Boat owners, dive schools and fish farmers need to see what lies under the surface without sending a diver: a mooring, a hull, a net, a reef. They want a compact underwater camera drone that one person carries to the water, flies as cabin baggage with its battery fitted, and steers from a phone. It must go ahead and astern, turn on the spot, and rise and dive. Sideways travel isn't needed. If its power fails it must come up by itself, in a lake or at sea.

It works on an existing surface buoy with a thin tether. The tether's plug has an M14 x 1 male coupling and six contacts: one data pair, a 12 V feed from the buoy, and a pair for charging. People will lift and drag the drone by this tether. It will lie in the sun on deck, go straight into cold salt water, and knock against rock.

| Need | Target or limit |
|---|---|
| Volume | 3,000 a year |
| Working depth | 120 m, IP68 |
| Top speed | 2 m/s |
| Running time | 5 h at up to 0.5 m/s, lamps on |
| Battery energy | at most 100 Wh, the usual airline limit |
| Length x width x height | at most 420 x 240 x 100 mm |
| Mass in air | at most 4 kg |
| Picture | live 1080p, at least 70° of view under water |
| Light | at least 700 lm from the lamps |
| Lift with power off | at least 20 g, in fresh and sea water |
| Pull on tether | 150 N |
| Knock | 50 g |
| Air temperature | -10 to 45 °C |
| Factory cost | at most 450 US dollars |

**Design reasoning**

**1. What the brief turns into**

- 120 m of water is 1.2 MPa. I prove the housing at 1.8 MPa.
- 100 Wh over 5 h is 20 W on average. Six 21700 cells, three in series, give 11.1 V x 9 Ah = 99.9 Wh in a pack of 146 x 66 x 22 mm.
- A 50 g knock on the 465 g pack is 0.465 x 9.81 x 50 = 228 N.

**2. Three thrusters, with the upright one in the middle**

Two stern thrusters, 117 mm apart, drive and steer. A third in an upright tunnel sets the depth. A fourth would add sideways travel, which nobody asked for, and another motor, driver and wet connector.

Only buoyancy keeps the hull upright. Its lift acts about 7 mm above its weight, so it can resist at most 3.46 x 9.81 x 0.007 = 0.24 N m. That rules out an upright thruster near one end.

**3. A flat pressure housing with a hole through it**

A round tube is the natural pressure vessel. To hold the pack it needs a 70 mm bore. Laid along the hull, it puts the tunnel beyond its end, about 105 mm from the pack's middle. Even with the drone's weight centred halfway between them, 7 N would pitch it with 0.37 N m, more than the hull can resist. Two tubes beside the tunnel would split the pack, double the seals and leave the camera without a place.

So the housing is a flat box around the tunnel, and it pays in load: 27,000 mm² inside the seals x 1.2 MPa = 32 kN on each face. Pillars, side buttresses and the tunnel wall carry the lid on the tub. Over the main board the lid rises in a hump with seven ribs. The longest 20 mm strip spans 80 mm: 1.2 x 20 x 80² / 8 = 19.2 N m on a section modulus of about 214 mm³, or 90 MPa with free ends. The outermost ribs are 2 mm lower: 1.2 x 19 x 74² / 8 = 15.6 N m on about 157 mm³, or 99 MPa. At the proof that is 99 x 1.8 / 1.2 = 149 MPa, under the alloy's yield of about 160. This is why the ribs are 4.4 mm thick at the crest: at 3.2 mm they would see 190 MPa. The bare 2.2 mm skin would see over 1,000 MPa.

Tub and lid are die-cast A380 aluminium, machined only at joint, seats, ports and holes. Milling the tub from solid would start from a 7 kg block, which the cost limit rules out at 3,000 a year. Paint and a zinc anode protect the castings from salt water.

**4. Getting the weight to float**

Housing and pack would sink the drone. A larger air space would need about a litre more, or 37 mm more housing height, which breaks the 100 mm limit. Rigid closed-cell foam of 240 kg/m³ fills the skin instead, mostly above the middle plane, while the housing lies low.

The drone displaces 3.50 litres at 3.46 kg, so about 42 g of lift is left in fresh water, with four 19 g weights set aft to balance the lid's ribs. Sea water adds 87 g. Four more weights take back 67 g, which leaves 62 g. Fourteen pockets behind the side panels let the user place them.

**5. Motors that run wet**

A shaft seal against 1.2 MPa costs friction and wears. The potted outrunners run flooded, cooled by the water, on zirconia bearings that need no grease and don't rust.

- Speed: 56 mm pitch x 80 turns/s = 4.5 m/s. With an assumed 28% slip the jet leaves at 3.2 m/s.
- Thrust at 2 m/s: 1,000 x 0.0019 m² x 3.2 x (3.2 - 2) = 7.3 N each.
- Torque: a 600 rpm/V motor gives 0.0159 N m/A. At about 7 A that is 0.11 N m, against 0.10 rated and 0.18 peak.
- Reducer: none. The propeller screws straight onto the rotor.

The stern propellers have opposite hands, so their reactions cancel when running ahead. In a turn they add. The controller holds the sum to 0.04 N m, which heels the hull 10°.

All three thrusters share motor, base, shaft and bearings, which serves the cost limit. A peg keeps a propeller off a rotor of the wrong hand.

**6. One window for lens and lamps**

A dome would keep the lens's 120° under water, but the lens would have to focus on a near virtual image. A flat port bends the edge ray from 60° to 40.5°, so 81° remains, which is enough. The port is a flat 4.3 mm disc in a curved polycarbonate window. The lens stands 1.3 mm behind it, since I expect the port to come in about 0.6 mm at depth.

Four 200 lm LEDs sit behind the same window, which saves two lamp housings with their seals. A black hood round the lens keeps most of their light out of it.

**7. A skin of two mouldings**

The shells meet on the middle plane, through ducts, side plates and tail beam, so the ducts need no separate housings. They are ASA, which stands sun better than ABS, 2 mm thick, and each needs three slides, one of them for the grilles in the ducts' rear ends. The side plates reach 43 mm below the middle plane at the bow, and the ducts' rear ends 33.7 mm at the stern. Ashore the drone rests on these, which keeps its lower guard clear of the ground.

**8. How the rest is made**

- Injection moulded: side panels and guard in ASA; duct and tunnel liners in PP-GF30; propellers in PBT-GF30; camera surround in ABS; battery cover in flame-retardant ABS.
- Turned: motor bases and rotor plates in 6061, shafts in stainless 316.
- Window clamp: laser-cut 5052, anodised.
- Trim weights: sawn from stainless flat bar.
- Moulded foam for the shaped floats; die-cut foam for plate floats and battery pads.
- Bought: pack, camera, modem, motors, bearings, wet connectors, depth sensor, relief valve, seals.

**9. Wires**

- Each motor's three leads end in a keyed plug on the housing's rear wall, so a thruster comes off with the housing shut.
- The tether socket's leads end in an in-line plug. Their loop lets the lid rise 100 mm before it is unplugged.
- The socket takes the tether plug's M14 x 1 coupling and has six contacts. Their layout and key, and the modem's protocol, must still be checked against the buoy.
- The buoy's 12 V holds the main switch shut, so pulling the tether plug stops the drives.
- The compass sits at the stern, about 110 mm from the cells.

**10. Assembly**

1. Build the three thrusters.
2. Fit wall sockets, lamps, camera and window to the tub.
3. Fit drivers, pack, cover and main board.
4. Plug in the lid, close it on its dowels with 24 screws, and test under vacuum and pressure.
5. Screw in the upright thruster.
6. Glue the floats into the shells. Screw housing and stern thrusters into the lower shell.
7. Close the upper shell with nine screws from below.
8. Add guard, weights and side panels; trim in a tank.

**11. Service**

- Three screws free the guard and give access to the upright propeller.
- A stern propeller can't pass the grille behind it, so the side panels, the upper shell and its thruster must come off first.
- A pick at the aft tip lifts a side panel for trimming.
- The pack needs the housing opened and proved again.

**12. Check against the brief**

| Target | Verdict |
|---|---|
| 3,000 a year | Not shown yet. Mouldings and castings suit it, but proving and trimming some 12 drones each working day has to be planned |
| 120 m, IP68 | To be tested. The rib sum gives up to 149 MPa at proof, under the alloy's yield of about 160, before counting the stiff ends. The tub's floor under the pack, about 6 mm thick over 72 mm, would see 1.8 x 72² / 8 / (6² / 6) = 194 MPa with free ends. How far its knees relieve it has to be worked out before release, as do the lid's 2.9 mm flat parts and the window; what yields must be thickened |
| 2 m/s | Not yet met. I estimate 15 N of drag against 14.6 N of thrust, from which the grilles still take a share, and the torque is 11% over the continuous rating, so this is a sprint. The stern motors must turn faster than 80 turns/s; how much faster has to be found in the tank, and it shortens the sprint |
| 5 h | To be tested. Electronics and lamps take about 11 of the 20 W. At 2 m/s the pack lasts under 40 minutes |
| 100 Wh | Met, 99.9 Wh as rated, which leaves no room for a larger cell |
| Size | Met, 376 x 209 x 86 mm of at most 420 x 240 x 100 |
| 4 kg | Met, 3.5 kg |
| View | Met, 1080p and 81°, where 70° is asked |
| Light | To be tested. The LEDs give 800 lm, and reflectors and window may take no more than an eighth of it. The window's inner face alone reflects about 5%, and heat dims the LEDs, so brighter ones may be needed |
| Lift | To be tested. I calculate 42 g fresh and 62 g sea, less an estimated 17 g at 120 m as the foam gives, so 25 g is left there in fresh water. An error of 1% in the drone's mass is 35 g, so each one is trimmed in a tank |
| 150 N pull | To be tested. The pull acts 69 mm aft of the middle of the six M2 keel screws, so the aft two take about 118 N each, or 10.5 MPa under their heads in the ASA |
| 50 g | To be tested. I expect the panel hooks to hold only about a third more than four weights and the panel need. The housing's load on its keel screws has yet to be calculated |
| -10 to 45 °C | To be tested. A desiccant sachet guards the window against fog. How hot the pack gets in the sun, and what the plunge into cold water does to window and seals, must be part of the test. The charger must stay off below 0 °C |
| Cost | Not costed, so the 450 dollars are unproven until parts, tools and labour are priced. Castings, shared thruster parts, flooded motors and a single window serve it |

Trade-offs and open points:

- Through open mouths fingers could reach the propellers, so the motors must stay locked until released in the app. Once they run, the lock protects no diver or child, so both mouths of each duct and of the tunnel have grilles with gaps of at most 5 mm, too narrow for a small finger. Those before the stern propellers are rings in the duct liners; the others are part of the shells and the lower guard. They cost some thrust, which has to be measured.
- The tunnel stands an estimated 15 mm aft of the weight's centre. At 7 N that is 0.1 N m, which pitches the hull some 25°, so the controller must limit vertical thrust. This is to be tested, and stays open until a limit is found that still lets the drone dive; failing that, the tunnel must move forward.
- Ashore the drone settles about 2° by the stern, and the ducts' rear ends take the scuffs.
- A380 contains copper, so scratched paint must be touched up.

The model below still has 80 turns/s. I won't release it before the housing and grilles are tested, and the drone has reached 2 m/s with the grilles on.

design.py (build123d, millimetres) builds the pieces and their assembly, and ends with product, the parts list, where each made piece names the folder of its shop programs. Its other words: bodies: what moves as one, the first standing still; joins: how the copies of a body hold; joints: a tree, each at 0 in the pose drawn; cables: drawn only; order: each copy with the way it comes from, and how far; show: about six seconds of the product at work; yearly: how many are made in a year; spec: the ratings, loads, sizes and flows of such a product; drives: what moves each axis. Part 1 of 3:

FILE: design.py
"""X to starboard, y forward, z up; hull pieces are built about the tunnel's centre."""
import functools
import math

from build123d import *

# The smallest inside radii of castings and mouldings are left off

# Skin
WEDGE = 2  # slope of deck and keel, degrees
HULL_HALF = 34  # deck above the middle plane, at the tunnel
WALL = 2
PLAN_R = 430  # bow of nose and stern, seen from above
NOSE_Y, NOSE_R = 170, 39.5
STERN_Y, STERN_R = -108, 32.5
BEAM_HALF, BEAM_Y, BEAM_R, BEAM_EDGE = 22.2, -206, 28.5, 2.4
PLATE_IN, PLATE_OUT, PLATE_EDGE = 94.8, 104.5, 2.5
PLATE_BOW, PLATE_BOW_R, PLATE_AFT, PLATE_AFT_R = 119, 43, -164, 33
PLATE_DRAFT = 0.7
PANEL_RIM, PANEL_INSET, PANEL_T = 5.5, 5.75, 1.5
PANEL_CROWN = PLATE_BOW_R - PANEL_INSET - 0.4  # a flat at each crown leaves room for the gate's scar, and lets the air out
# Each hook of a panel is a stem with two spring arms that lie along the panel's back; their barbs ramp both ways
HOOK_YS, HOOK_Z = [-138 + 65 * k for k in range(5)], 18
HOOK_L, HOOK_T, HOOK_GAP, HOOK_DEEP, STEM_L, STEM_T = 48, 2.4, 1.2, 5.4, 7, 1.2
HOOK_ROOM = (HOOK_L + 2, HOOK_T + 3, 1)  # the floats leave the arms so much room to bend in
BARB, BARB_W, BARB_LAND, BARB_HOLD = 0.5, 2.5, 0.3, 50  # BARB_HOLD: slope of the holding face, degrees
PEG_Y, PEG_Z, PEG_D, PRY_GAP, BLEED_L = -183, 6, 3, 1, 14  # pegs tie the shells at the tail; a pick goes in at the aft tip and runs along the edge
AXIS_X = 58.5  # stern thrusters
SLEEVE_R, SLEEVE_BORE, SLEEVE_LIP = 33.7, 31.8, 29.8
SLEEVE_FRONT, SLEEVE_BEAD, SLEEVE_END = -129, -186, -191
NECK_R, NECK_FRONT, NECK_END = 17.5, -116, -127
POD_Y, POD_WIDE, POD_HIGH, POD_SHIFT = -88, 35, 23.4, 5
WEB_FRONT, WEB_END, WEB_HALF = -149, -180, 5
TUNNEL_D, SPOKE_W, SPOKE_T = 60, 8.4, 3.8
SPOKES = (30, 150, 270)
GRILLE_GAP, GRILLE_BAR = 5, 2  # over and under the tunnel; no grille lets a small finger through
GRILLE_FRONT, GRILLE_REAR, GRILLE_T = (19.7, 24.9), (18.5, 24.5), 1.6  # radii of the rings before and behind each stern propeller
SOCKET_Y, SOCKET_HOLE = -51, 20.6
PANE_W, PANE_H, PANE_R = 88, 52, 12
VENT_COUNT, VENT_PITCH, VENT_X, VENT_Y, VENT_RAKE, VENT_W, VENT_L = 12, 3, 42.8, -91.5, 6, 1.3, 4.6
GRIP_X, GRIP_L, GRIP_W, GRIP_DEEP, GRIP_RAKE = 71, 33, 10, 0.7, 9
GRIP_YS = (115.5, 102, -43.5, -57)
NOSE_GRIP_TURN, NOSE_GRIP_RISE = 9.5, 20  # degrees round the bow and up the nose
WELLS = [(0, -195)] + [(side * x, y) for x, y in ((29, -97), (90, 25), (90, 148), (55, 155)) for side in (-1, 1)]
WELL_D, WELL_FLOOR, TUBE_D, BOSS_D, INSERT_D, COLLAR_H = 6.2, 2.5, 9.6, 7.2, 4, 1.2
UPPER_TONGUE, LOWER_TONGUE, TONGUE_L = -30, -10, 14  # key the shells behind the panels
KEEL_SCREWS = [(side * 75, y) for y in (45, 15, -7) for side in (-1, 1)]
GUARD_D, GUARD_CIRCLE = 86, 72
CORE_DROP = 3  # pressure housing above the keel
MID_Z = PLATE_BOW_R  # middle plane above the floor
GUARD_SEATS = (19.5, 19.5, 23.5)  # its legs meet the tub so far under the middle plane; the short aft leg lets it seat one way only

# Pressure housing, for 1.2 MPa at 120 m and a proof of 1.8; it lies low in the hull, so that the foam can lie over it
TUB_X, TUB_FRONT, TUB_REAR, TUB_R, TUB_WALL, CAST_DRAFT = 78, 116, -75.5, 14, 2.5, 2
TUB_FLOOR, TUB_FLANGE, LID_FLANGE, LID_RELIEF = 4.2, 5.5, 4.5, 1.6
HUMP_Y, HUMP_Z, HUMP_SKIN, CREST_Z, CREST_W = 36.5, 15, 2.2, 29.4, 4.4  # the lid is flat but for a ribbed hump over the main board
LAND, SCREW_LINE, LUG_R, SEAL_LINE = 6.5, 8, 3.8, 3.3  # outward from the inside of the wall
GATE_YS = (44, 80)  # the gate lies between these two lugs
CORD, GROOVE_W, GROOVE_DEEP = 2, 2.7, 1.5
HUG = (GROOVE_W - CORD) / 2  # the rings are stretched 2.5% onto their grooves' inner walls, which keeps them in
RING_BORE, RING_WET, RING_DRY, RING_SEAL = 63.8, 79, 84, 78.5  # diameters round the tunnel
CORNER = (TUB_R + SCREW_LINE) / math.sqrt(2) - TUB_R
LID_SCREWS = [(side * x, y) for side in (-1, 1) for x, y in (
    *((x, TUB_REAR - SCREW_LINE) for x in (17, 46)), (TUB_X + CORNER, TUB_REAR - CORNER),
    *((TUB_X + SCREW_LINE, y) for y in (-28, 8, *GATE_YS)), (TUB_X + CORNER, TUB_FRONT + CORNER), (27, TUB_FRONT + SCREW_LINE))]
TUNNEL_SCREW_R, TUNNEL_SCREW_ANGLES, RING_SCREW_ANGLES = 35, (90, 210, 330), range(0, 360, 60)  # three hold the thruster; six clamp the tunnel's seal, metal on metal
RIB_XS, PILLAR_XS, PILLAR_Y, PILLAR_L, PILLAR_W, AFT_PILLAR = (-60, -40, -20, 0, 20, 40, 60), (-60, -40, 40, 60), 37, 10, 6, (40, -47.5)
KNEE_W, BUTTRESS_YS, PAD_RIB_Z, BAY_FLOOR = 4, (-20.5, 35), 21.5, 27.7  # buttresses prop the side walls against the sea
NOTCH_X, NOTCH_W, NOTCH_DEEP = 53, 18, 12  # the leads pass the aft buttresses here
DOWELS, DOWEL_D, DOWEL_L, DOWEL_OUT, DOWEL_PRESS = [(side * (TUB_X + SCREW_LINE), sum(GATE_YS) / 2) for side in (-1, 1)], 3, 8, 3, 0.02
SOCKET_SEAT, SOCKET_FACE, SOCKET_BOSS_Z, SOCKET_WELL = 19, 18.8, 12, 13
ANODE_Y, ANODE_SEAT, ANODE_D, ANODE_T = -69, 12, 14, 5
VALVE_AT, VALVE_SEAT, VALVE_FACE, SEAT_STOCK = (-19, -64), 7, 16.8, 0.4
LID_SEATS = [((0, SOCKET_Y), SOCKET_SEAT, SOCKET_FACE), (VALVE_AT, VALVE_SEAT, VALVE_FACE), ((0, ANODE_Y), ANODE_SEAT, 6.8)]
MOTOR_PORT_XS, SENSOR_X, PORT_Z, PORT_Y = (-AXIS_X, AXIS_X, 0), 30, -14, -81  # port, starboard and vertical motor; depth sensor
MOTOR_PAD, SENSOR_PAD, SPIGOT_D, SPIGOT_HOLE = 26, 18, 10, 10.1
FLANGE_T, FLANGE_SCREWS = 2, [(-9.5, -2), (9.5, -2)]  # the screws lie under a motor socket's axis, so that it fits only with its key upward
COUPLING_D, COUPLING_Z, COUPLING_END, ELBOW_Z, ELBOW_L = 9, 5, 9.5, 13.6, 7  # motor plugs, from their seats
BULKHEAD_W, BULKHEAD_H, BULKHEAD_R, BULKHEAD_BACK, SEAT_Y, BRIDGE_HALF = 111, 64, 6, 128.2, 134, 48
BAY_W, BAY_H, BAY_R, BAY_BACK = 81.8, 44.8, 8.8, SEAT_Y - 1.6  # mouth of the window
REGISTER_H, REGISTER_PLAY = 3, 0.15  # the rim in that mouth props the window's walls
WIRE_HOLE, WIRE_Z = 10, -10
WINDOW_SCREWS = [(i * x, j * z) for x, z in ((51.5, 10), (45, 27.5)) for i in (-1, 1) for j in (-1, 1)]

# Window, camera and lamps; heights are from the window's seat
WINDOW_R = 37.5
WINDOW_T, WINDOW_FLANGE, CLAMP_T = 4.2, 4, 3
PORT_D, PORT_OUT, PORT_IN = 25.5, 33.6, 29.3  # flat port before the lens
LENS_Z = PORT_IN - 1.3  # the port comes in 0.6 at 120 m and 0.9 at the proof
CLAMP_OPENING = (PANE_W + 0.8, PANE_H + 0.9, PANE_R + 0.7)
BEZEL_D, BEZEL_BORE, BEZEL_T = 25.3, 22.3, 0.5  # the bore clears the lens's view; the black hood behind the port fills out the ring
WINDOW_SEAL = (88.4, 52, 12.2)
CAMERA_PITCH, CAMERA_Z, LAMP_X, LAMP_Z, LED_Y, LAMP_SCREW_Y = 17, 7, 32.5, 15, 10, 3
SURROUND_Z, SURROUND_T, SURROUND_BOX, SURROUND_GAP = 18.8, 1.5, 22.6, 1.1
CUP_TOP, CUP_THROAT, CUP_MOUTH, REFLECTOR_T = 22.3, 8.4, 12.6, 0.3  # a beam of 105 degrees, as wide as the lens's view

# Battery and boards
PCB_T = 1.6
PACK_L, PACK_W, PACK_H, PACK_Y, PAD_T, PAD_FITTED, PAD_R = 146, 66, 22.2, 76.5, 1.5, 1, 3  # two rows of three 21700 cells, which do not swell
PACK_Z, PACK_PLAY, PAD_X, PAD_L, PAD_W = PAD_FITTED - BAY_FLOOR, 1, 55, 20, PACK_W - PACK_H
PACK_LEAD_X, PACK_PLUG_X = 71, 59  # the leads rise from the pack and turn into their plug
EDGE_PAD_L, EDGE_PAD_W, EDGE_PAD_R, CHARGE_LEAD_Z = 130, 6, 2, -9  # strips between the pack's round edges and the knees; the charge lead leaves above the aft one
COVER_Z, COVER_T, COVER_RIM, COVER_END, PACK_END_PLAY = PACK_Z + PACK_H + PAD_FITTED, 3, 4, 12, 0.4  # for a knock of 50 g, which is 230 N
COVER_SCREWS = [(side * x, y) for side in (-1, 1) for x, y in ((69, 39.2), (50, 113.3))]
COVER_EARS = ((64, 75.2, 37), (41, 61, 115.5))  # each from x to x, and the y of its tip
COVER_WALL, COVER_RIB_X, COVER_RIB_H = 1.8, 57.5, 3
LEAD_WINDOW = (9, 18)  # passes the pack's XT60 plug
MAIN_L, MAIN_W, MAIN_Y, MAIN_Z, MAIN_HOLE = 108, 50, 79, 2.2, (50, 21.5)
MAIN_OUTLINE, DRIVER_OUTLINE, LAMP_OUTLINE = (MAIN_L, MAIN_W, 2), (27, 48, 2), (15, 36, 4)  # along x, along y, corner
DRIVER_HOLE, DRIVER_Z = 20.5, -20.2
DRIVER_HOLES, LAMP_HOLES = ([(0, -y), (0, y)] for y in (DRIVER_HOLE, LAMP_SCREW_Y))
BAYS = [(-58, -47.5), (58, -47.5), (-58, 6.5), (58, 6.5)]  # port, starboard and vertical drivers; modem
COMPASS_AT, COMPASS_OUTLINE, COMPASS_HOLES = (19, -64.5), (32, 14, 2), [(-13, 0), (13, 0)]  # at the stern, 110 from the pack's cells
COMPASS_CHIP, COMPASS_PLUGS, COMPASS_PLUG_H = (6, 0), {"main": (-5, 3.35), "depth": (-5, -3.35)}, 7
INLINE_AT, INLINE_TURN, INLINE_Z, INLINE_TAB, INLINE_PEG = (20, -47), 20, -16.5, (2, -8), (2, 1)  # the lid's leads plug in here; a screw and a peg take their pull
INLINE_L, INLINE_W, INLINE_H, INLINE_WALL, INLINE_OUT = 14, 11, 8, 0.8, 8
LAMP_PADS = [(-5.3, 1.5), (-5.3, -1.5)]
PHASE_PADS = [(10.8, y) for y in (-15, -6.5, 2)]
POWER_PADS, SIGNAL_PADS = [(10.6, 20.5), (5.6, 20.5)], [(-11, 21.5), (-8.4, 21.5), (-5.8, 21.5)]
POWER_PLUG_Y = 8  # two power sockets at each end of the main board: XT60 for the pack, XT30 for the drivers
REAR_PLUGS = {"port": -41, "vertical": -31, "sense": -20.5, "tether": 20.5, "modem": 31, "starboard": 41}
MODEM_PLUGS, MODEM_PLUG_H = {"supply": (-8, 19.5), "camera": (8, 19.5), "line": (6, -14)}, 6
FRONT_PLUGS = {"port lamp": -10, "camera": 0, "starboard lamp": 10}

# Thrusters; z runs from the motor's seat toward the dome
STERN_SEAT, TUNNEL_SEAT, TUNNEL_TURN = -147, 23.5, -20
BASE_D, BASE_T, TUBE_OD, TUBE_END, STATOR_Z = 27, 4, 9, 25, 5
RELIEF_D, RELIEF_Z = 8.9, 18.5  # the stator's press fit ends short of the outer bearing's seat
SHAFT_D, SHAFT_START, CLIP_Z, CLIP_GROOVE, CLIP_SLOT = 3, -2.4, -1, 2.3, 0.65
BEARING_D, BEARING_W, TUBE_BORE = 7, 3, 6.1
ROTOR_D, ROTOR_BORE, ROTOR_Z, SPIGOT_Z, RIM_Z, FACE_Z = 26.4, 24.4, 6, 26, 29, 31
SHAFT_END = FACE_Z  # pressed flush on a flat anvil, which leaves the rotor 0.15 of float
ROTOR_BOSS, ROTOR_LEAD = 4.3, 0.25  # bears on the inner ring only
PRESS, BEARING_PRESS = 0.03, 0.01  # the seats of stator, magnet ring and rotor plate are knurled too
MOTOR_SCREW_R, PROP_SCREW_R, PROP_SEAT = 10.5, 8, 34.2
HAND_KEY, HAND_KEY_D, HAND_HOLE = (9.6, 3.5), 1.8, 2.1  # a peg, mirrored on the left hand, lets a propeller seat on its own rotor only
CORE_D, CORE_PITCH, CORE_BEND, CABLE_SLOT, CABLE_R = 1.6, 1.7, 5, 5.4, 8.5  # three single leads leave each stator's end face
PLUG_WAY, LAY_IN = (12.4, 15.5, 2.5), (4.4, 6, 0.6)  # a duct's cup passes the plug; the tunnel's has a notch to lay the leads in
EAR_T, EAR_W, EAR_OUT, LIMITER_D, LIMITER_BORE, LIMITER_PRESS = 2.5, 8.6, 39, 4.5, 3.2, 0.04  # steel sleeves in the tunnel liner's ears take the screws' load
CUP_FLOOR, CUP_END, STRUT_Z, LUG_Z = 2.5, 10.5, 6, TUNNEL_SEAT - LID_FLANGE
ROOT_R, BASE_LEAD = 1, 1  # fillets in the liners' inside corners; the motor base's chamfer clears the one in its cup
LINER_BORE, LINER_R, HUB_R, HUB_Z, DOME_Z, DOME_H = 29.3, 31.65, 15.1, 11.5, 32, 19
KEY_OUT, KEY_W = LINER_R + 1.9, 2 * (WEB_HALF - WALL)
DUCT_SCREW_X, DUCT_SCREW_PITCH, DUCT_EAR_T, DUCT_EAR_END = 16.9, 14, 2.4, 12.9  # an ear of each stern duct is screwed down in the tail beam
DUCT_SCREWS = [(side * DUCT_SCREW_X, STERN_SEAT - LUG_Z + way * DUCT_SCREW_PITCH / 2) for side in (-1, 1) for way in (-1, 1)]
BLADES, BLADE_Z, PROP_R = 3, 21, 28.5
PITCH = 56  # about 7 N at 2 m/s and 4800 rpm

# Floats and trim: 3.46 kg in 3.5 litres lie level, with the lift 7 above the weight, since foam lies high and ballast low
FLOAT_GAP, FLOAT_OUT, DECK_FLOAT_OUT, TAIL_FLOAT, TAIL_FLOAT_LOW = 0.6, 100.8, 97.2, (-104, -202), -5
FOAM_DENSITY = 0.24  # g/cm3
SHUT_DRAFT = 4  # of the recesses that run out of the deck float's edge, where the mould's halves shut on each other
PLATE_FLOAT_T, PLATE_FLOAT_X, PLATE_FLOAT_ENDS = 3, PLATE_OUT - PANEL_T - 0.9 * WALL - 0.05, (158, -193)
WEIGHT_L, WEIGHT_W, WEIGHT_T, WEIGHT_X, WEIGHT_PLAY = 20, 15, 8, 92.7, 0.3
POCKET_YS, POCKET_DEEP = (-58, -36, -14, 8, 42, 64, 86), WALL + WEIGHT_T + WEIGHT_PLAY  # seven on each side, behind the panels
WEIGHT_SPOTS = [(side * WEIGHT_X, y) for side in (-1, 1) for y in (POCKET_YS[1], POCKET_YS[2])]  # as trimmed for fresh water; the sea takes four more

BASE = (Align.CENTER, Align.CENTER, Align.MIN)
FRONT = Plane((0, 0, 0), x_dir=(-1, 0, 0), z_dir=(0, 1, 0))
REAR = Plane.XZ
SIDES = (-1, 1)
CUT, KEEP = Mode.SUBTRACT, Mode.INTERSECT


def tan(degrees):
    return math.tan(math.radians(degrees))


def ring_of(radius, angles):
    return [(radius * math.cos(math.radians(a)), radius * math.sin(math.radians(a))) for a in angles]


GUARD_LEGS = ring_of(GUARD_CIRCLE / 2, SPOKES)
TUNNEL_SCREWS, RING_SCREWS = ring_of(TUNNEL_SCREW_R, TUNNEL_SCREW_ANGLES), ring_of(TUNNEL_SCREW_R, RING_SCREW_ANGLES)


def four(x, y):
    return [(i * x, j * y) for i in SIDES for j in SIDES]


def deck_z(y):
    return HULL_HALF + y * tan(WEDGE)


def deck(drop=0):
    """The sloping plane of the deck, or one so far under it."""
    return Plane((0, 0, HULL_HALF), x_dir=(1, 0, 0), z_dir=(0, -tan(WEDGE), 1)).offset(-drop)


def rounds(spots, z0, z1, d0, d1=None, plane=Plane.XY, mode=Mode.ADD):
    """Round posts or holes in the piece being built: d0 across at level z0, d1 at z1."""
    (low, d_low), (high, d_high) = sorted(((z0, d0), (z1, d0 if d1 is None else d1)))
    with Locations(*[plane.location * Pos(u, v, low) for u, v in spots]):
        if d_low == d_high:
            Cylinder(d_low / 2, high - low, align=BASE, mode=mode)
        else:
            Cone(d_low / 2, d_high / 2, high - low, align=BASE, mode=mode)


def block(x0, x1, y0, y1, z0, z1, mode=Mode.ADD):
    with Locations(((x0 + x1) / 2, (y0 + y1) / 2, (z0 + z1) / 2)):
        Box(abs(x1 - x0), abs(y1 - y0), abs(z1 - z0), mode=mode)


def oblong(width, height, radius, at=(0, 0), turn=0):
    with BuildSketch() as sketch:
        with Locations(at):
            RectangleRounded(width, height, radius, rotation=turn)
    return sketch.sketch


def outline(points, radius=0):
    with BuildSketch() as sketch:
        area = sum(a[0] * b[1] - b[0] * a[1] for a, b in zip(points, [*points[1:], points[0]]))
        Polygon(*(points if area > 0 else points[::-1]), align=None)
        if radius:
            fillet(sketch.vertices(), radius)
    return sketch.sketch


def drafted(sketch, z0, z1, angle=0, plane=Plane.XY):
    """A sketch drawn from level z0 to z1, narrowing by the draft angle."""
    with BuildPart() as prism:
        extrude(sketch, abs(z1 - z0), dir=(0, 0, 1))
        if angle:
            draft(prism.faces().sort_by(Axis.Z)[1:-1], Plane.XY, angle)
        if z1 < z0:
            mirror(about=Plane.XY, mode=Mode.REPLACE)
    return plane.location * Pos(0, 0, z0) * prism.part


def turned(points, angle=360):
    """A profile of (radius, z) revolved about z."""
    with BuildPart() as body:
        revolve(Plane.XZ * outline(points), Axis.Z, angle)
    return body.part


def rims_at(part, *levels):
    """The circular edges about z at these levels."""
    return [e for e in part.edges().filter_by(GeomType.CIRCLE) if any((e.arc_center - Vector(0, 0, z)).length < 0.01 for z in levels)]


def flipped(shape, plane):
    with BuildPart() as other:
        mirror(shape, about=plane)
    return other.part


# ---- Skin


def end_frame(tip, radius, way):
    """The axis, square to the deck, about which the nose (way 1) or the stern (-1) is swept."""
    y = tip - way * radius
    centre = deck().to_local_coords(Vector(0, y, deck_z(y) - radius / math.cos(math.radians(WEDGE))))
    return deck().location * Pos(0, centre.Y - way * (PLAN_R - radius), 0)


def hull_end(tip, radius, way, inset, half_width):
    with BuildPart() as sector:
        with BuildSketch(Plane.XZ):
            with BuildLine():
                arc = CenterArc((PLAN_R - radius, -radius), radius - inset, -15, 105)
                Polyline(arc @ 1, (0, -inset), (0, -60), ((arc @ 0).X, -60), arc @ 0)
            make_face()
        revolve(axis=Axis.Z, revolution_arc=60)
    with BuildPart() as end:
        add(end_frame(tip, radius, way) * Rot(0, 0, way * 90 - 30) * sector.part)
        block(-half_width, half_width, 0, way * 200, 0, 50, KEEP)
    return end.part


@functools.cache
def hull_body(inset, half_width, short=0):
    """Upper half of the wedge, so far inside the skin, its ends drawn back by short."""
    with BuildPart() as hull:
        add(hull_end(NOSE_Y - short, NOSE_R, 1, inset, half_width))
        add(hull_end(STERN_Y + short, STERN_R, -1, inset, half_width))
    return hull.part


def beam_body(inset, front=-40, narrow=0):
    y = BEAM_Y + BEAM_R
    centre = Vector(y, deck_z(y) - BEAM_R / math.cos(math.radians(WEDGE)))
    crown = centre + Vector(-tan(WEDGE), 1).normalized() * (BEAM_R - inset)
    tip = centre - Vector(BEAM_R - inset, 0)
    half = BEAM_HALF - inset - narrow
    with BuildPart() as beam:
        with BuildSketch(Plane.YZ):
            with BuildLine():
                Polyline(tip, (tip.X, -5), (front, -5), (front, crown.Y + (front - crown.X) * tan(WEDGE)), crown)
                RadiusArc(tip, crown, BEAM_R - inset)
            make_face()
        extrude(amount=30, both=True)
        add(drafted(outline([(-half, 0), (half, 0), (half - 40 * tan(1), 40), (40 * tan(1) - half, 40)]), 0, 220, plane=REAR), mode=KEEP)
        fillet([e for e in beam.edges() if abs(e.center().X) > half - 1 and e.center().Z > 10 and e.center().Y < front - 1], BEAM_EDGE - inset * 0.7)
    return beam.part


def plate_outline(inset):
    """A side plate as seen from the side, so far inside its rim."""
    lean = (PLATE_BOW_R - PLATE_AFT_R) / (PLATE_BOW - PLATE_AFT)
    ends = ((PLATE_BOW, PLATE_BOW_R - inset, 1), (PLATE_AFT, PLATE_AFT_R - inset, -1))
    touch = [[(y - r * lean, side * r * math.sqrt(1 - lean**2)) for side in SIDES] for y, r, _ in ends]
    with BuildSketch() as sketch:
        with BuildLine():
            for (y, r, way), (low, high) in zip(ends, touch):
                ThreePointArc(low, (y + way * r, 0), high)
            for bow, aft in zip(*touch):
                Line(bow, aft)
        make_face()
    return sketch.sketch


def plate_half(y, inset):
    """Half the height of a side plate between its round ends, so far inside its rim."""
    lean = (PLATE_BOW_R - PLATE_AFT_R) / (PLATE_BOW - PLATE_AFT)
    return (PLATE_AFT_R - inset + (y - PLATE_AFT) * lean) / math.sqrt(1 - lean**2)


def plate_body(inset):
    inner = PLATE_IN + inset
    outer = PLATE_OUT - PANEL_T - 0.9 * inset if inset else PLATE_OUT
    lean = 50 * tan(PLATE_DRAFT)
    with BuildPart() as plate:
        extrude(Plane.YZ.offset(90) * plate_outline(inset), 20, dir=(1, 0, 0))
        add(drafted(outline([(inner, 0), (outer, 0), (outer - lean * bool(inset), 50), (inner + lean, 50)]), -200, 220, plane=REAR), mode=KEEP)
        rims = [e for e in plate.edges() if e.center().Z > 5 and e.length > 20]
        if not inset:
            fillet([e for e in rims if e.center().X > PLATE_OUT - 1], PLATE_EDGE)
            fillet([e for e in plate.edges() if e.center().Z > 5 and e.length > 20 and e.center().X < PLATE_IN + 1], 1)
    return plate.part


def on_stern_axis(side=1):
    """Local z runs aft along a stern thruster, so that a level is -y."""
    return Pos(side * AXIS_X, 0, 0) * REAR.location


def pod_body(inset):
    with BuildPart() as pod:
        with BuildSketch(Plane.XY.offset(-POD_Y - 2 * inset)):
            with Locations((-POD_SHIFT - 0.35 * inset, 0)):
                Ellipse(POD_WIDE + 0.05 * inset, POD_HIGH - 0.6 * inset, rotation=180)
        with BuildSketch(Plane.XY.offset(-NECK_FRONT - 0.2 * inset)):
            with Locations(Rot(0, 0, 180)):
                Circle(NECK_R - inset)
        loft(ruled=True)
        rounds([(0, 0)], -NECK_FRONT - 0.2 * inset, -NECK_END + inset, 2 * (NECK_R - inset))
        if not inset:
            fillet(pod.edges().sort_by(Axis.Z)[-1], 1.2)
        block(-50, 50, 0, 50, 0, 200, KEEP)
    return on_stern_axis() * pod.part


def grille_ring(radius, wide, narrow):
    """A ring about z that thins from level wide to level narrow."""
    half = GRILLE_T / 2
    return turned([(radius - half, wide), (radius + half, wide), (radius + half - 0.1, narrow), (radius - half + 0.1, narrow)])


def duct_grille():
    """The upper half of the grille in a duct's rear end. It stands aft of the liner and clear of the propeller's dome."""
    front, end, root = -SLEEVE_BEAD + 1.9, -SLEEVE_END - 0.4, SLEEVE_LIP + 1.2
    inner = GRILLE_REAR[0] - 0.5
    with BuildPart() as grille:
        add([grille_ring(radius, front, end) for radius in GRILLE_REAR])
        add([Rot(0, 0, angle) * drafted(oblong(root - inner, 2, 0.3, ((root + inner) / 2, 0)), front, end, 1) for angle in (0, 60, 120, 180)])
        block(-50, 50, 0, 50, 0, 300, KEEP)
    return grille.part


def sleeve_body():
    with BuildPart() as sleeve:
        with BuildSketch(Plane.XZ):
            with BuildLine():
                front, bead, end = -SLEEVE_FRONT, -SLEEVE_BEAD, -SLEEVE_END
                nose, tail = (SLEEVE_R - SLEEVE_BORE) / 2, (SLEEVE_R - SLEEVE_LIP) / 2
                ThreePointArc((SLEEVE_BORE, front + nose), (SLEEVE_BORE + nose, front), (SLEEVE_R, front + nose))
                Polyline((SLEEVE_R, front + nose), (SLEEVE_R, bead - 0.7), (SLEEVE_R - 0.4, bead), (SLEEVE_R, bead + 0.7), (SLEEVE_R, end - tail))
                ThreePointArc((SLEEVE_R, end - tail), (SLEEVE_LIP + tail, end), (SLEEVE_LIP, end - tail))
                Polyline((SLEEVE_LIP, end - tail), (SLEEVE_LIP, bead + 1.8), (SLEEVE_BORE, bead + 1.2), (SLEEVE_BORE, front + nose))
            make_face()
        revolve(axis=Axis.Z, revolution_arc=180)
        add(duct_grille())
    return on_stern_axis() * sleeve.part


def web_body(inset, x0, x1):
    front, end, top = WEB_FRONT - inset, WEB_END + inset, WEB_HALF - inset
    with BuildPart() as web:
        with BuildSketch(Plane.YZ.offset(x0)) as section:
            Polygon((end, 0), (front, 0), (front - top * tan(3), top), (end + top * tan(3), top), align=None)
            fillet(section.vertices().group_by(Axis.Y)[-1], 3 - inset)
        extrude(amount=x1 - x0)
    return web.part


def both_sides(shape):
    return [shape, flipped(shape, Plane.YZ)]


@functools.cache
def shell_room(inset):
    """The room under a shell, so far inside the skin."""
    with BuildPart() as room:
        add(hull_body(inset, PLATE_IN + 4))
        add(beam_body(inset + 0.1))
        for piece in (plate_body(inset), pod_body(inset), web_body(inset, BEAM_HALF - 4, PLATE_IN + 4)):
            add(both_sides(piece))
    return room.part


def window_opening():
    half, high = PANE_W / 2, PANE_H / 2
    with BuildSketch() as sketch:
        Polygon((-half - 0.85, -1), (half + 0.85, -1), (half - 0.6, high), (0.6 - half, high), align=None)
        fillet(sketch.vertices().group_by(Axis.Y)[-1], PANE_R)
    return drafted(sketch.sketch, 140, 230, plane=FRONT)


def panel_wall_holes():
    """Through the wall behind the starboard panel: slots for its hooks, a hole for its peg, and a slot at the crown that bleeds the air."""
    with BuildSketch() as holes:
        with Locations((PLATE_BOW, PLATE_BOW_R - PANEL_RIM)):
            Rectangle(BLEED_L, 6)
        add(plate_outline(PANEL_RIM + 0.05), mode=KEEP)
        with Locations(*[(y, HOOK_Z + 0.05) for y in HOOK_YS]):
            RectangleRounded(HOOK_L + 2, HOOK_T + 2 * BARB, 0.5, align=(Align.CENTER, Align.MAX))
        with Locations((PEG_Y, PEG_Z)):
            Circle(PEG_D / 2 + 0.05)
    return [drafted(face, PLATE_OUT - PANEL_T - 2.6, PLATE_OUT, plane=Plane.YZ) for face in holes.faces()]


@functools.cache
def half_shell():
    """What the upper and lower shells share: hull, tail beam, side plates, pods and duct sleeves, with their vents."""
    with BuildPart() as shell:
        add(hull_body(0, PLATE_IN + 1.5))
        add(beam_body(0))
        for piece in (plate_body(0), pod_body(0), sleeve_body(), web_body(0, BEAM_HALF - 1, AXIS_X - SLEEVE_R + 1.2), web_body(0, AXIS_X + SLEEVE_R - 1.2, PLATE_IN + 1)):
            add(both_sides(piece))
        add(shell_room(WALL), mode=CUT)
        add(both_sides(drafted(plate_outline(PANEL_RIM), PLATE_OUT - PANEL_T, PLATE_OUT + 1, plane=Plane.YZ)), mode=CUT)
        add([hole for own in panel_wall_holes() for hole in both_sides(own)], mode=CUT)
        add(window_opening(), mode=CUT)
        with BuildSketch(Plane.XY.offset(15)):
            with Locations(*[(side * (VENT_X + k * VENT_PITCH), VENT_Y + k * VENT_PITCH * tan(VENT_RAKE)) for k in range(VENT_COUNT) for side in SIDES]):
                SlotOverall(VENT_L, VENT_W, rotation=90)
        extrude(amount=20, mode=CUT)
        seat = end_frame(NOSE_Y, NOSE_R, 1) * Rot(0, 0, -NOSE_GRIP_TURN) * Pos(0, PLAN_R - NOSE_R, -NOSE_R) * Rot(NOSE_GRIP_RISE - 90, 0, 0)
        add(both_sides(seat * drafted(oblong(35, 14.5, 4.2), NOSE_R + 0.05, NOSE_R - 0.95, 72)), mode=CUT)
    return shell.part


def spoke_windows(top, deep):
    """The openings between the spokes and rings of a guard; its middle, over the motor's hub, stays shut."""
    with BuildSketch() as sketch:
        with Locations(Rot(0, 0, SPOKES[0])):  # the circles' seams lie under a spoke
            for k in range(3):
                Circle(TUNNEL_D / 2 + 0.2 - k * (GRILLE_GAP + GRILLE_BAR))
                Circle(TUNNEL_D / 2 + 0.2 - k * (GRILLE_GAP + GRILLE_BAR) - GRILLE_GAP, mode=CUT)
        with PolarLocations(TUNNEL_D / 2, len(SPOKES), SPOKES[0]):
            Rectangle(TUNNEL_D, SPOKE_W - 0.4, mode=CUT)
        fillet(sketch.vertices(), 0.8)
    return [drafted(face, top + 0.5, top - deep - 0.5, 3, deck()) for face in sketch.faces()]


def guard_rim_edges(part):
    return [e for e in part.edges() if abs(deck().to_local_coords(e.center()).Z) < 0.01 and math.hypot(e.center().X, e.center().Y) < TUNNEL_D / 2 + 1]


def well_posts(top, d):
    """Posts from the middle plane out to the skin, at the shell screws."""
    with BuildPart() as posts:
        rounds(WELLS, top, 40, d, d + 80 * tan(0.5))
        with BuildPart(mode=KEEP):
            add(hull_body(WALL / 2, PLATE_IN + 4))
            add(beam_body(WALL / 2 + 0.1))
    return posts.part


def skin_height(x, y):
    """Height of the inside of a shell over a point."""
    room = beam_body(WALL + 0.1) if y < STERN_Y else hull_body(WALL, PLATE_IN + 4)
    return max(p.Z for p, _ in room.find_intersection_points(Axis((x, y, 0), (0, 0, 1))))


def keel_pads():
    return [drafted(oblong(7, 9, 3, (x, y + 1.1)), -WALL + 0.5, -CORE_DROP, 5, deck()) for x, y in KEEL_SCREWS]


def weight_windows():
    """The mouths of the starboard ballast pockets, keel up."""
    with BuildPart() as mouths:
        with Locations(*[deck(WALL).location * Pos(PLATE_OUT - PANEL_T - 2.6, y, 0) for y in POCKET_YS]):
            Box(4, WEIGHT_W + 2 * WEIGHT_PLAY, WEIGHT_T + WEIGHT_PLAY, align=(Align.MIN, Align.CENTER, Align.MAX))
    return mouths.part


def weight_fences():
    """The low walls round three sides of each starboard pocket, keel up."""
    back, half, wall = WEIGHT_X - WEIGHT_L / 2 - WEIGHT_PLAY, WEIGHT_W / 2 + WEIGHT_PLAY, 1.3
    side = [(PLATE_IN + 1.5, half), (PLATE_IN + 1.5, half + wall), (back - wall, half + wall)]
    plan = outline([(back, half), *side, *((x, -v) for x, v in side[::-1]), (back, -half)])
    middles = [deck(WALL + WEIGHT_T / 2).from_local_coords((0, y, 0)) for y in POCKET_YS]
    with BuildPart() as fences:
        add([Pos(0, at.Y, at.Z) * drafted(plan, WEIGHT_T / 2 + 1, -WEIGHT_T / 2 - 1, 0.6) for at in middles])
        split(bisect_by=deck(POCKET_DEEP))
    return fences.part


def tongues(own, other):
    """A shell's own tongues, and the notches for those of the other."""
    for side in SIDES:
        block(side * (PLATE_OUT - PANEL_T - 0.9 * WALL), side * (PLATE_OUT - PANEL_T), own - TONGUE_L / 2, own + TONGUE_L / 2, -COLLAR_H, 0)
        block(side * (PLATE_OUT - 4), side * PLATE_OUT, other - TONGUE_L / 2 - 0.2, other + TONGUE_L / 2 + 0.2, 0, COLLAR_H + 0.6, CUT)


def make_upper_shell():
    with BuildPart() as shell:
        add(half_shell())
        rounds([(0, 0)], -1, -SPOKE_T, TUNNEL_D + 4.4, TUNNEL_D + 4, deck())
        add(spoke_windows(0, SPOKE_T), mode=CUT)
        fillet(guard_rim_edges(shell), 0.7)
        for side in SIDES:  # skirts under the aft spoke cover the motor's leads
            add(drafted(oblong(1.4, 12.5, 0.6, (side * 3.3, -22.5)), 30, 25, 1))
        rounds([(0, SOCKET_Y)], 25, 40, SOCKET_HOLE, mode=CUT)
        for y in GRIP_YS:
            add(both_sides(drafted(oblong(GRIP_L, GRIP_W, 3.2, (GRIP_X, y), math.copysign(GRIP_RAKE, -y)), 0.1, -GRIP_DEEP, 68, deck())), mode=CUT)
        add(well_posts(0, BOSS_D))
        for x, y in WELLS:
            rounds([(x, y)], 0, 6.5, INSERT_D, mode=CUT)
            rounds([(x, y)], 6.5, skin_height(x, y) - 1.2, INSERT_D - 0.1, INSERT_D - 0.6, mode=CUT)
        tongues(UPPER_TONGUE, LOWER_TONGUE)
    return shell.part


def countersink(spots, top, screw, deep, way=-1, plane=Plane.XY):
    """Seats and clearance holes of ISO 10642 screws whose heads lie at level top."""
    head, hole = 2.24 * screw, screw + 0.4
    rounds(spots, top, top - way * 0.6, head, plane=plane, mode=CUT)
    rounds(spots, top, top + way * (head - hole) / 2, head, hole, plane, CUT)
    rounds(spots, top, top + way * deep, hole, plane=plane, mode=CUT)


def make_lower_shell():
    with BuildPart() as shell:  # built keel up, then turned over
        add(half_shell())
        rounds([(0, 0)], 25, 40, GUARD_D + 1, mode=CUT)
        add(well_posts(-COLLAR_H, TUBE_D))
        rounds(WELLS, -COLLAR_H, 0, BOSS_D + 0.9, BOSS_D + 0.5, mode=CUT)
        rounds(WELLS, WELL_FLOOR, 42.5, WELL_D, WELL_D + 80 * tan(0.5), mode=CUT)
        rounds(WELLS, 0, WELL_FLOOR, 3.4, mode=CUT)
        add(keel_pads())
        for x, y in KEEL_SCREWS:
            countersink([(x, y)], deck_z(y) - 0.1, 2, 4)
        tongues(LOWER_TONGUE, UPPER_TONGUE)
        add(both_sides(weight_windows()), mode=CUT)
        add(both_sides(weight_fences()))
        with BuildPart():
            rounds(DUCT_SCREWS, DUCT_EAR_T / 2, 40, 6.8, 7.5)
            add(beam_body(WALL / 2 + 0.1), mode=KEEP)
        for x, y in DUCT_SCREWS:
            rounds([(x, y)], DUCT_EAR_T / 2, deck_z(y) - WALL - 0.6, 2.35, 1.95, mode=CUT)
        mirror(about=Plane.XY, mode=Mode.REPLACE)
    return shell.part


def hook_back():
    return Plane((0, HOOK_Z - HOOK_T, 0), z_dir=(0, 1, tan(1)))


def panel_hook():
    """The upper hook about x = 0. Its barbs bear on the far edge of their slot in the shell's wall."""
    back, catch = HOOK_Z - HOOK_T, -0.9 * WALL - HOOK_Z * tan(PLATE_DRAFT)
    crest, ramp = HOOK_Z + 0.05 + BARB, (BARB + 0.05) / tan(BARB_HOLD)
    foot = catch + 0.05 / tan(BARB_HOLD)
    barb = outline([(back + 1, foot), (HOOK_Z, foot), (crest, foot - ramp), (crest, foot - ramp - BARB_LAND), (HOOK_Z - 0.3, -HOOK_DEEP), (back + 1, -HOOK_DEEP)])
    arm = outline([(back, -HOOK_GAP), (HOOK_Z, -HOOK_GAP), (HOOK_Z, 1 - HOOK_DEEP), (HOOK_Z - 0.3, -HOOK_DEEP), (back, -HOOK_DEEP)])
    stem = outline([(back, 0), (back + STEM_T, 0), (HOOK_Z, -HOOK_GAP / 2), (HOOK_Z, -HOOK_GAP), (back, -HOOK_GAP)])
    with BuildPart() as hook:
        with BuildSketch(Plane.XZ.offset(-back)):
            with Locations((0, -HOOK_GAP / 2)):
                Rectangle(STEM_L + HOOK_GAP, HOOK_GAP)
                with GridLocations(STEM_L + HOOK_GAP, 0, 2, 1):
                    Circle(HOOK_GAP / 2, mode=CUT)
        extrude(amount=-HOOK_T)
        add(drafted(stem, -STEM_L, STEM_L, plane=Plane.YZ), mode=KEEP)
        add(drafted(arm, -HOOK_L / 2, HOOK_L / 2, plane=Plane.YZ))
        add([drafted(barb, way * HOOK_L / 2, way * (HOOK_L / 2 - BARB_W), plane=Plane.YZ) for way in SIDES])
        split(bisect_by=hook_back())
    return hook.part


def make_side_panel():
    with BuildPart() as panel:  # x runs forward, z outward
        extrude(plate_outline(PANEL_INSET), PANEL_T, dir=(0, 0, 1))
        tip = PLATE_AFT - PLATE_AFT_R + PANEL_INSET
        block(tip + PRY_GAP, 200, -PANEL_CROWN, PANEL_CROWN, 0, PANEL_T, KEEP)
        hook = panel_hook()
        with Locations(*[(y, 0) for y in HOOK_YS]):
            add([hook, flipped(hook, Plane.XZ)])
        pegs = [(PEG_Y, side * PEG_Z) for side in SIDES]
        rounds(pegs, -1.3, 0, PEG_D)
        rounds(pegs, -1.8, -1.3, PEG_D - 0.8, PEG_D)
    return panel.part


def make_lower_guard():
    with BuildPart() as guard:  # built keel up, then turned over
        rounds([(0, 0)], -WALL, 0, GUARD_D, GUARD_D - 0.3, deck())
        rounds([(0, 0)], -1, -SPOKE_T, TUNNEL_D + 4.4, TUNNEL_D + 4, deck())
        add(spoke_windows(0, SPOKE_T), mode=CUT)
        fillet(guard_rim_edges(guard), 0.7)
        for (x, y), seat in zip(GUARD_LEGS, GUARD_SEATS):
            rounds([(x, y)], seat, deck_z(y) - 1, 6.2, 6.6)
            countersink([(x, y)], deck_z(y) - 0.15, 3, 3)
            rounds([(x, y)], seat, deck_z(y) - 3, 3.7, 3.4, mode=CUT)
        mirror(about=Plane.XY, mode=Mode.REPLACE)
    return guard.part


def side_float_plan():
    with BuildSketch() as plan:
        add(outline([(BRIDGE_HALF + 1, 20), (TUB_X + 3.3, 20), (TUB_X + 3.3, -105), (FLOAT_OUT, -105), (FLOAT_OUT, 142.3), (84.3, 142.3), (84.3, 172), (61, 172),
                     (61, 147), (BULKHEAD_W / 2 + 1, 147), (BULKHEAD_W / 2 + 1, BULKHEAD_BACK - 0.8), (BRIDGE_HALF + 1, BULKHEAD_BACK - 0.8)]))
        add(core_plan(3.3), mode=CUT)
        add(oblong(30, TUBE_D + 1.4, 4, (80.6, 25)), mode=CUT)
    return plan.sketch


def flange_recess(deep):
    return drafted(flange_plan(FLOAT_GAP + 0.3), -1, deep + FLOAT_GAP, 3)


def make_right_float():
    """Lies beside the tub, on the walls of the ballast pockets, and roofs them."""
    with BuildPart() as foam:  # built keel up, then turned over
        add(drafted(side_float_plan(), 0, 40, 1))
        add(hull_body(WALL + 0.05, PLATE_OUT, 0.8), mode=KEEP)
        split(bisect_by=deck(POCKET_DEEP), keep=Keep.BOTTOM)
        add(flange_recess(TUB_FLANGE), mode=CUT)
        inner = PLATE_OUT - PANEL_T - HOOK_DEEP - 0.5
        add([drafted(oblong(10, HOOK_ROOM[0], 1.5, (inner + 5, y)), HOOK_Z - HOOK_T - 2, 40, -1) for y in HOOK_YS[1:]], mode=CUT)
        mirror(about=Plane.XY, mode=Mode.REPLACE)
    return foam.part


def make_left_float():
    return flipped(make_right_float(), Plane.YZ)


def duct_screw_recesses():
    plans = [oblong(16, DUCT_SCREW_PITCH + 11, 2, (side * (DUCT_EAR_END + 6.5), STERN_SEAT - LUG_Z)) for side in SIDES]
    return [drafted(plan, TAIL_FLOAT_LOW - 1, DUCT_EAR_T / 2 + 3.2, 3) for plan in plans]


def tail_well_plan():
    well = TUBE_D / 2 + FLOAT_GAP
    return oblong(2 * well, 20, well - 1, (0, WELLS[0][1] + well - 10))


def make_tail_float():
    """Fills the upper half of the beam, and as much of the lower as levels the hull."""
    front, end = TAIL_FLOAT
    with BuildPart() as foam:
        add(beam_body(WALL + 0.15, narrow=0.4))
        add(drafted(oblong(50, front - end, 2, (0, (front + end) / 2)), 0, 40, 1), mode=KEEP)
        mirror(about=Plane.XY)
        split(bisect_by=Plane.XY.offset(TAIL_FLOAT_LOW))
        for recess in duct_screw_recesses():
            add(recess, mode=CUT)
        add([drafted(tail_well_plan(), 0, level, -1) for level in (40, TAIL_FLOAT_LOW - 1)], mode=CUT)
    return foam.part


def deck_float_plan():
    well, aft, beam = TUBE_D / 2 + FLOAT_GAP, TAIL_FLOAT[0] + FLOAT_GAP, BEAM_HALF + 0.8
    with BuildSketch() as plan:
        add(outline([(0, aft), (beam, aft), (beam, -91), (35.5, -91), (35.5, -110), (DECK_FLOAT_OUT, -110), (DECK_FLOAT_OUT, 142.3), (84.3, 142.3), (84.3, 172), (61, 172),
                     (61, 147), (BULKHEAD_W / 2 + 1, 147), (BULKHEAD_W / 2 + 1, BULKHEAD_BACK - 0.8), (0, BULKHEAD_BACK - 0.8)]))
        add(oblong(30, 2 * well, well - 1, (90 - well + 15, 25)), mode=CUT)
        mirror(about=Plane.YZ)
    return plan.sketch


def deck_float_recesses():
    """The room under the deck float for the lid and all that stands on it. An air way links the ribs' slots, and runs to the tunnel and the nose."""
    gap, ceiling = FLOAT_GAP, CREST_Z + FLOAT_GAP
    with BuildPart() as room:
        add(flange_recess(LID_FLANGE))
        rounds(LID_SCREWS, LID_FLANGE, LID_FLANGE + 3 + gap, 7.2, 6.8)
        add([Rot(0, 0, angle) * drafted(oblong(12, 8, 1.5, (TUNNEL_SCREW_R - 1, 0)), 0, LID_FLANGE + 3 + gap, 3) for angle in RING_SCREW_ANGLES])
        add(hump(TUB_WALL + gap, HUMP_Z + HUMP_SKIN + gap))
        add(crests(gap))
        add(drafted(oblong(2 * RIB_XS[-1], 4.6, 1, (0, PACK_Y)), HUMP_Z, ceiling, CAST_DRAFT))
        add(drafted(oblong(6.6, 106, 2, (0, 80)), 0, ceiling, 3))
        add([Rot(0, 0, angle) * drafted(oblong(13, EAR_W + 2.4, 1.5, (TUNNEL_SCREW_R - 1.2, 0)), 0, LID_FLANGE + EAR_T + 3 + gap, 3) for angle in TUNNEL_SCREW_ANGLES])
        add(drafted(oblong(30.6, 51.6, 9.8, (3.5, -52)), 0, TUNNEL_SEAT + 1.5, SHUT_DRAFT))  # socket, anode and the vertical motor's leads
        add(drafted(oblong(21, 44, 3, (5, -90)), 0, 13, SHUT_DRAFT))
        rounds([VALVE_AT], 0, VALVE_SEAT + 13, VALVE_FACE + 3, VALVE_FACE + 2)
        add([drafted(oblong(14.5, 30, 3, (side * AXIS_X, -104)), 0, 8, SHUT_DRAFT) for side in SIDES])  # the stern motors' leads
    return room.part


def make_deck_float():
    """Fills the upper shell over the housing."""
    row = (VENT_COUNT - 1) * VENT_PITCH
    with BuildPart() as gutters:  # lead the water to the stern vents
        add([drafted(oblong(row + 16, 30, 2, (side * (VENT_X + row / 2 - 4), VENT_Y - 7)), 40, 12, 2) for side in SIDES])
        add(hull_body(WALL + 3.2, PLATE_OUT), mode=CUT)
    with BuildPart() as foam:
        add(hull_body(WALL + 0.05, PLATE_OUT, 0.8))
        add(beam_body(WALL + 0.3, narrow=0.4))
        add(drafted(deck_float_plan(), 0, 40, 1), mode=KEEP)
        add([deck_float_recesses(), gutters.part], mode=CUT)
        rounds([(0, 0)], 0, 40, 2 * LINER_R + 1.2, 2 * LINER_R + 2.6, mode=CUT)
        rounds([(0, SOCKET_Y)], TUNNEL_SEAT, 40, SOCKET_HOLE - 1, SOCKET_HOLE, mode=CUT)
        add(drafted(oblong(220, 12, 1, (0, PLATE_BOW + 3)), 40, deck_z(PLATE_BOW) - WALL - 2.5, 3), mode=CUT)  # leads the air under the deck's crest to the bleed slots
    return foam.part


def plate_float_corners():
    """(y, z, radius) of each corner; it stays low under the bleed slot."""
    fore, aft = PLATE_FLOAT_ENDS
    step, low = PLATE_BOW - BLEED_L / 2 - 2, PLATE_BOW_R - PANEL_RIM - 5
    top = lambda y: plate_half(y, WALL + 0.4)
    return [(aft, 0, 0.5), (fore, 0, 0.5), (fore, low, 30), (step, low, 1), (step, top(step), 0.5), (aft, top(aft), PLATE_AFT - aft)]


def hook_windows():
    """The middles of the plate float's windows."""
    return [(y, HOOK_Z - HOOK_T / 2) for y in HOOK_YS]


def make_plate_float():
    """A strip on the outer wall of a side plate's upper half."""
    corners = plate_float_corners()
    with BuildPart() as foam:
        with BuildSketch() as strip:
            add(outline([corner[:2] for corner in corners]))
            for y, z, radius in corners:
                fillet(strip.vertices().sort_by_distance((y, z, 0))[0], radius)
            with Locations(*hook_windows()):
                RectangleRounded(*HOOK_ROOM, mode=CUT)
        extrude(amount=PLATE_FLOAT_T)
    return foam.part


def make_trim_weight():
    with BuildPart() as weight:
        Box(WEIGHT_L, WEIGHT_W, WEIGHT_T, align=BASE)
    return weight.part


# ---- Pressure housing

PITCHES = {2: 0.4, 3: 0.5}

TAPS = {"keel": (2, 5.8, 6.6), "guard": (3, 11.8, 12.9), "driver": (2, 5.2, 6.1), "cover": (2, 5.8, 6.7), "camera": (2, 6, 7), "lamp": (2, 5.2, 6.2),
        "anode": (3, 6, 7.1), "socket": (2, 4.8, 5.6)}  # thread, tapped depth, drilled depth


def tapped(spots, top, way, kind, plane=Plane.XY):
    """Blind tapped holes that start at level top."""
    d, thread, deep = TAPS[kind]
    core = d - PITCHES[d]
    rounds(spots, top - way * 0.3, top + way * thread, d, plane=plane, mode=CUT)
    rounds(spots, top, top + way * deep, core, plane=plane, mode=CUT)
    rounds(spots, top + way * deep, top + way * (deep + 0.3 * core), core, 0, plane, CUT)


def core_plan(grow):
    """The inside of the housing's wall at the joint, grown by so much."""
    return oblong(2 * (TUB_X + grow), TUB_FRONT - TUB_REAR + 2 * grow, TUB_R + grow, (0, (TUB_FRONT + TUB_REAR) / 2))


def flange_plan(grow=0):
    edge = TUB_X + SCREW_LINE + LUG_R + grow
    with BuildSketch() as plan:
        add(core_plan(LAND + grow))
        with Locations(*LID_SCREWS):
            Circle(LUG_R + grow)
        wide = [(edge, GATE_YS[0]), (edge, GATE_YS[1] + 4), (TUB_X + LAND - 2 + grow, TUB_FRONT - 8)]
        add(outline(wide + [(-x, y) for x, y in wide[::-1]]))
    return plan.sketch


def pan(grow, drop, edge):
    with BuildPart() as body:
        add(drafted(core_plan(grow), 0, 45, CAST_DRAFT))
        split(bisect_by=deck(drop), keep=Keep.BOTTOM)
        fillet(body.faces().sort_by(Axis.Z)[-1].edges(), edge)
    return body.part


def rib(length, width, at, tip, draft, turn=0, radius=None):
    """A rib or pillar that hangs from the skin; length, width and corner radius hold at its tip."""
    more = 2 * (40 - tip) * tan(draft)
    return drafted(oblong(width + more, length + more, (radius or width / 2 - 0.2) + more / 2, at, turn), 40, tip, draft)


def web(edge, at, thick):
    """A rib along y that is so thick at level 0; edge lists its outline as (y, level)."""
    half = thick / 2
    with BuildPart() as plate:
        add(drafted(outline(edge), -5, 5, plane=Plane.YZ))
        add(drafted(outline([(-half, 0), (half, 0), (half + 40 * tan(CAST_DRAFT), 40), (-half - 40 * tan(CAST_DRAFT), 40)]), -150, 150, plane=REAR), mode=KEEP)
    return Pos(at, 0, 0) * plate.part


def buttresses(y, inner):
    return [rib(TUB_X + 4 - inner, 2.6, (side * (TUB_X + 4 + inner) / 2, y), 0, CAST_DRAFT, 90) for side in SIDES]


def props():
    """Where the lid bears on the tub, besides its rim: tunnel wall, buttresses and pillars, as they hang from either skin."""
    return [turned([(0, 0), (RING_DRY / 2, 0), (RING_DRY / 2 + 40 * tan(CAST_DRAFT), 40), (0, 40)]),
            *buttresses(BUTTRESS_YS[0], 30), *buttresses(BUTTRESS_YS[1], PILLAR_XS[-1] - 1),
            *(rib(PILLAR_L, PILLAR_W, (x, PILLAR_Y), 0, CAST_DRAFT, radius=0.6) for x in PILLAR_XS),
            *(rib(PILLAR_L, PILLAR_W, (side * AFT_PILLAR[0], AFT_PILLAR[1]), 0, CAST_DRAFT, radius=1.5) for side in SIDES)]


def knee_foot(x):
    """Where a rib over the battery bay meets its pillar or the tunnel wall."""
    return PILLAR_Y + PILLAR_L / 2 - 1 if x in PILLAR_XS else math.sqrt((RING_DRY / 2) ** 2 - (abs(x) + KNEE_W / 2) ** 2)


def hump_plan(grow):
    with BuildSketch() as plan:
        add(core_plan(grow))
        split(bisect_by=Plane((0, HUMP_Y - grow, 0), z_dir=(0, 1, 0)))
        fillet(plan.vertices().group_by(Axis.Y)[0], 4 + grow)
    return plan.sketch


def hump(grow, top):
    """The lid's hump, so far outside its inner face."""
    with BuildPart() as body:
        add(drafted(hump_plan(grow), 0, top, CAST_DRAFT))
        fillet(body.faces().sort_by(Axis.Z)[-1].edges(), 2.5)
        rounds([(0, 0)], 0, 40, RING_DRY - 2 * grow, RING_DRY - 2 * grow + 80 * tan(CAST_DRAFT), mode=CUT)
    return body.part


def crests(grow=0):
    """The ribs on the hump, deepest at mid span."""
    ribs = []
    for x in RIB_XS:
        aft = max(HUMP_Y, math.sqrt(max(0, (RING_DRY / 2) ** 2 - (abs(x) - CREST_W / 2) ** 2))) - 1 - grow
        fore, top = TUB_FRONT + 1 + grow, CREST_Z + grow - 2 * (abs(x) == RIB_XS[-1])
        side = outline([(aft, HUMP_Z + 1), (fore, HUMP_Z + 1), (fore - 0.3, HUMP_Z + 5 + grow), (fore - 22, top), (aft + 18, top), (aft + 0.3, HUMP_Z + 7 + grow)])
        half, lean = CREST_W / 2 + grow, (top - HUMP_Z) * tan(CAST_DRAFT)
        with BuildPart() as crest:
            add(drafted(side, x - 5, x + 5, plane=Plane.YZ))
            add(drafted(outline([(x - half - lean, HUMP_Z), (x + half + lean, HUMP_Z), (x + half, top), (x - half, top)]), -150, 0, plane=REAR), mode=KEEP)
        ribs.append(crest.part)
    return ribs


@functools.cache
def lid_casting():
    with BuildPart() as room:
        add(hump(0, HUMP_Z))
        add(drafted(core_plan(0), 0, LID_RELIEF, CAST_DRAFT))
        add(props(), mode=CUT)
        for x in RIB_XS:  # knees under the ribs' aft ends
            foot = knee_foot(x)
            add(web([(foot - 2, 0.6), (foot - 0.5, 0.6), (foot + 8, HUMP_Z + 0.5), (foot - 2, HUMP_Z + 0.5)], x, KNEE_W + (x in PILLAR_XS)), mode=CUT)
    with BuildPart() as lid:
        add(drafted(flange_plan(), 0, LID_FLANGE, CAST_DRAFT))
        add(hump(TUB_WALL, HUMP_Z + HUMP_SKIN))
        add(crests())
        for at, seat, face in LID_SEATS:
            rounds([at], LID_FLANGE, seat + SEAT_STOCK, face + 2 * (seat - LID_FLANGE) * tan(CAST_DRAFT), face)
        add(room.part, mode=CUT)
        rounds([(0, 0)], 0, LID_FLANGE, RING_BORE, RING_BORE + 2 * LID_FLANGE * tan(3), mode=CUT)
        rounds([(0, SOCKET_Y)], 0, SOCKET_BOSS_Z, SOCKET_WELL + 0.8, SOCKET_WELL, mode=CUT)
        rounds([(0, SOCKET_Y)], SOCKET_SEAT + SEAT_STOCK, SOCKET_BOSS_Z, 9.8, 9, mode=CUT)
        rounds([VALVE_AT], VALVE_SEAT + SEAT_STOCK, LID_RELIEF, 7.8, 7.2, mode=CUT)
    return lid.part


def make_pressure_lid():
    with BuildPart() as lid:
        add(lid_casting())
        with BuildSketch():
            add(core_plan(SEAL_LINE + GROOVE_W / 2))
            add(core_plan(SEAL_LINE - GROOVE_W / 2), mode=CUT)
            Circle((RING_SEAL + GROOVE_W) / 2)
            Circle((RING_SEAL - GROOVE_W) / 2, mode=CUT)
        extrude(amount=GROOVE_DEEP, mode=CUT)
        rounds(LID_SCREWS + RING_SCREWS + TUNNEL_SCREWS, 0, LID_FLANGE, 3.4, mode=CUT)
        rounds(DOWELS, 0, LID_FLANGE, DOWEL_D + 0.2, mode=CUT)
        for at, seat, face in LID_SEATS:
            rounds([at], seat, seat + 1, face + 1, mode=CUT)
        tapped([(0, ANODE_Y)], ANODE_SEAT, -1, "anode")
        rounds([VALVE_AT], LID_RELIEF, VALVE_SEAT, 10, mode=CUT)  # M10 x 1 for the relief valve
        rounds([(0, SOCKET_Y)], SOCKET_BOSS_Z, SOCKET_SEAT, 12, mode=CUT)  # M12 x 1 for the tether socket
    return lid.part


def u_pad(width, deep, x, y0, y1, radius=None):
    """A pad that hangs from the joint face and ends in a half round, or in corners of a radius, along y."""
    lean = deep * tan(CAST_DRAFT)
    with BuildSketch() as section:
        Polygon((x - width / 2 - lean, 0), (x + width / 2 + lean, 0), (x + width / 2, deep), (x - width / 2, deep), align=None)
        fillet(section.vertices().group_by(Axis.Y)[-1], radius or width / 2 - 0.3)
    return drafted(section.sketch, -y0, -y1, plane=REAR)


def board_screws():
    return [(x, y + way * DRIVER_HOLE) for x, y in BAYS for way in SIDES] + [(COMPASS_AT[0] + u, COMPASS_AT[1] + v) for u, v in COMPASS_HOLES]


def socket_screws():
    return [(x + u, PORT_Z + v) for x in MOTOR_PORT_XS for u, v in FLANGE_SCREWS]


def inline_seat(level=INLINE_Z):
    return Pos(*INLINE_AT, level) * Rot(0, 0, INLINE_TURN)


def inline_screw():
    return tuple((inline_seat() * Pos(*INLINE_TAB)).position)[:2]


def lamp_screws():
    return four(LAMP_X, LAMP_SCREW_Y)


def bay_plan(grow):
    return oblong(BAY_W + 2 * grow, BAY_H + 2 * grow, BAY_R + grow)


def bulkhead(stock):
    with BuildPart() as plate:
        add(drafted(oblong(BULKHEAD_W + 0.4, BULKHEAD_H + 0.4, BULKHEAD_R), BULKHEAD_BACK - 0.2, SEAT_Y + stock, CAST_DRAFT, FRONT))
        add(drafted(before_bulkhead(140), -60, 60, plane=Plane.YZ), mode=KEEP)
        add(drafted(bay_plan(0.4), SEAT_Y - 1, SEAT_Y + REGISTER_H, 3, FRONT))
        add(drafted(bay_plan(-2.2), SEAT_Y + REGISTER_H + 1, BAY_BACK, 5, FRONT), mode=CUT)
        rounds(four(CAMERA_PITCH, CAMERA_PITCH), BAY_BACK, SEAT_Y + CAMERA_Z, 5.7, 5, FRONT)
        add([drafted(oblong(6.4, 28, 3, (side * LAMP_X, 0)), BAY_BACK, SEAT_Y + LAMP_Z, CAST_DRAFT, FRONT) for side in SIDES])
    return plate.part


def wire_hole(mode):
    rounds([(0, WIRE_Z)], TUB_FRONT - 2, SEAT_Y, WIRE_HOLE - 0.7, WIRE_HOLE + 0.7, FRONT, mode)


def before_bulkhead(far):
    """The section, seen from the side, of all that lies before the bulkhead's drafted back."""
    lean = 60 * tan(1.2)
    return outline([(BULKHEAD_BACK, 0), (BULKHEAD_BACK + lean, -60), (far, -60), (far, 60), (BULKHEAD_BACK + lean, 60)])
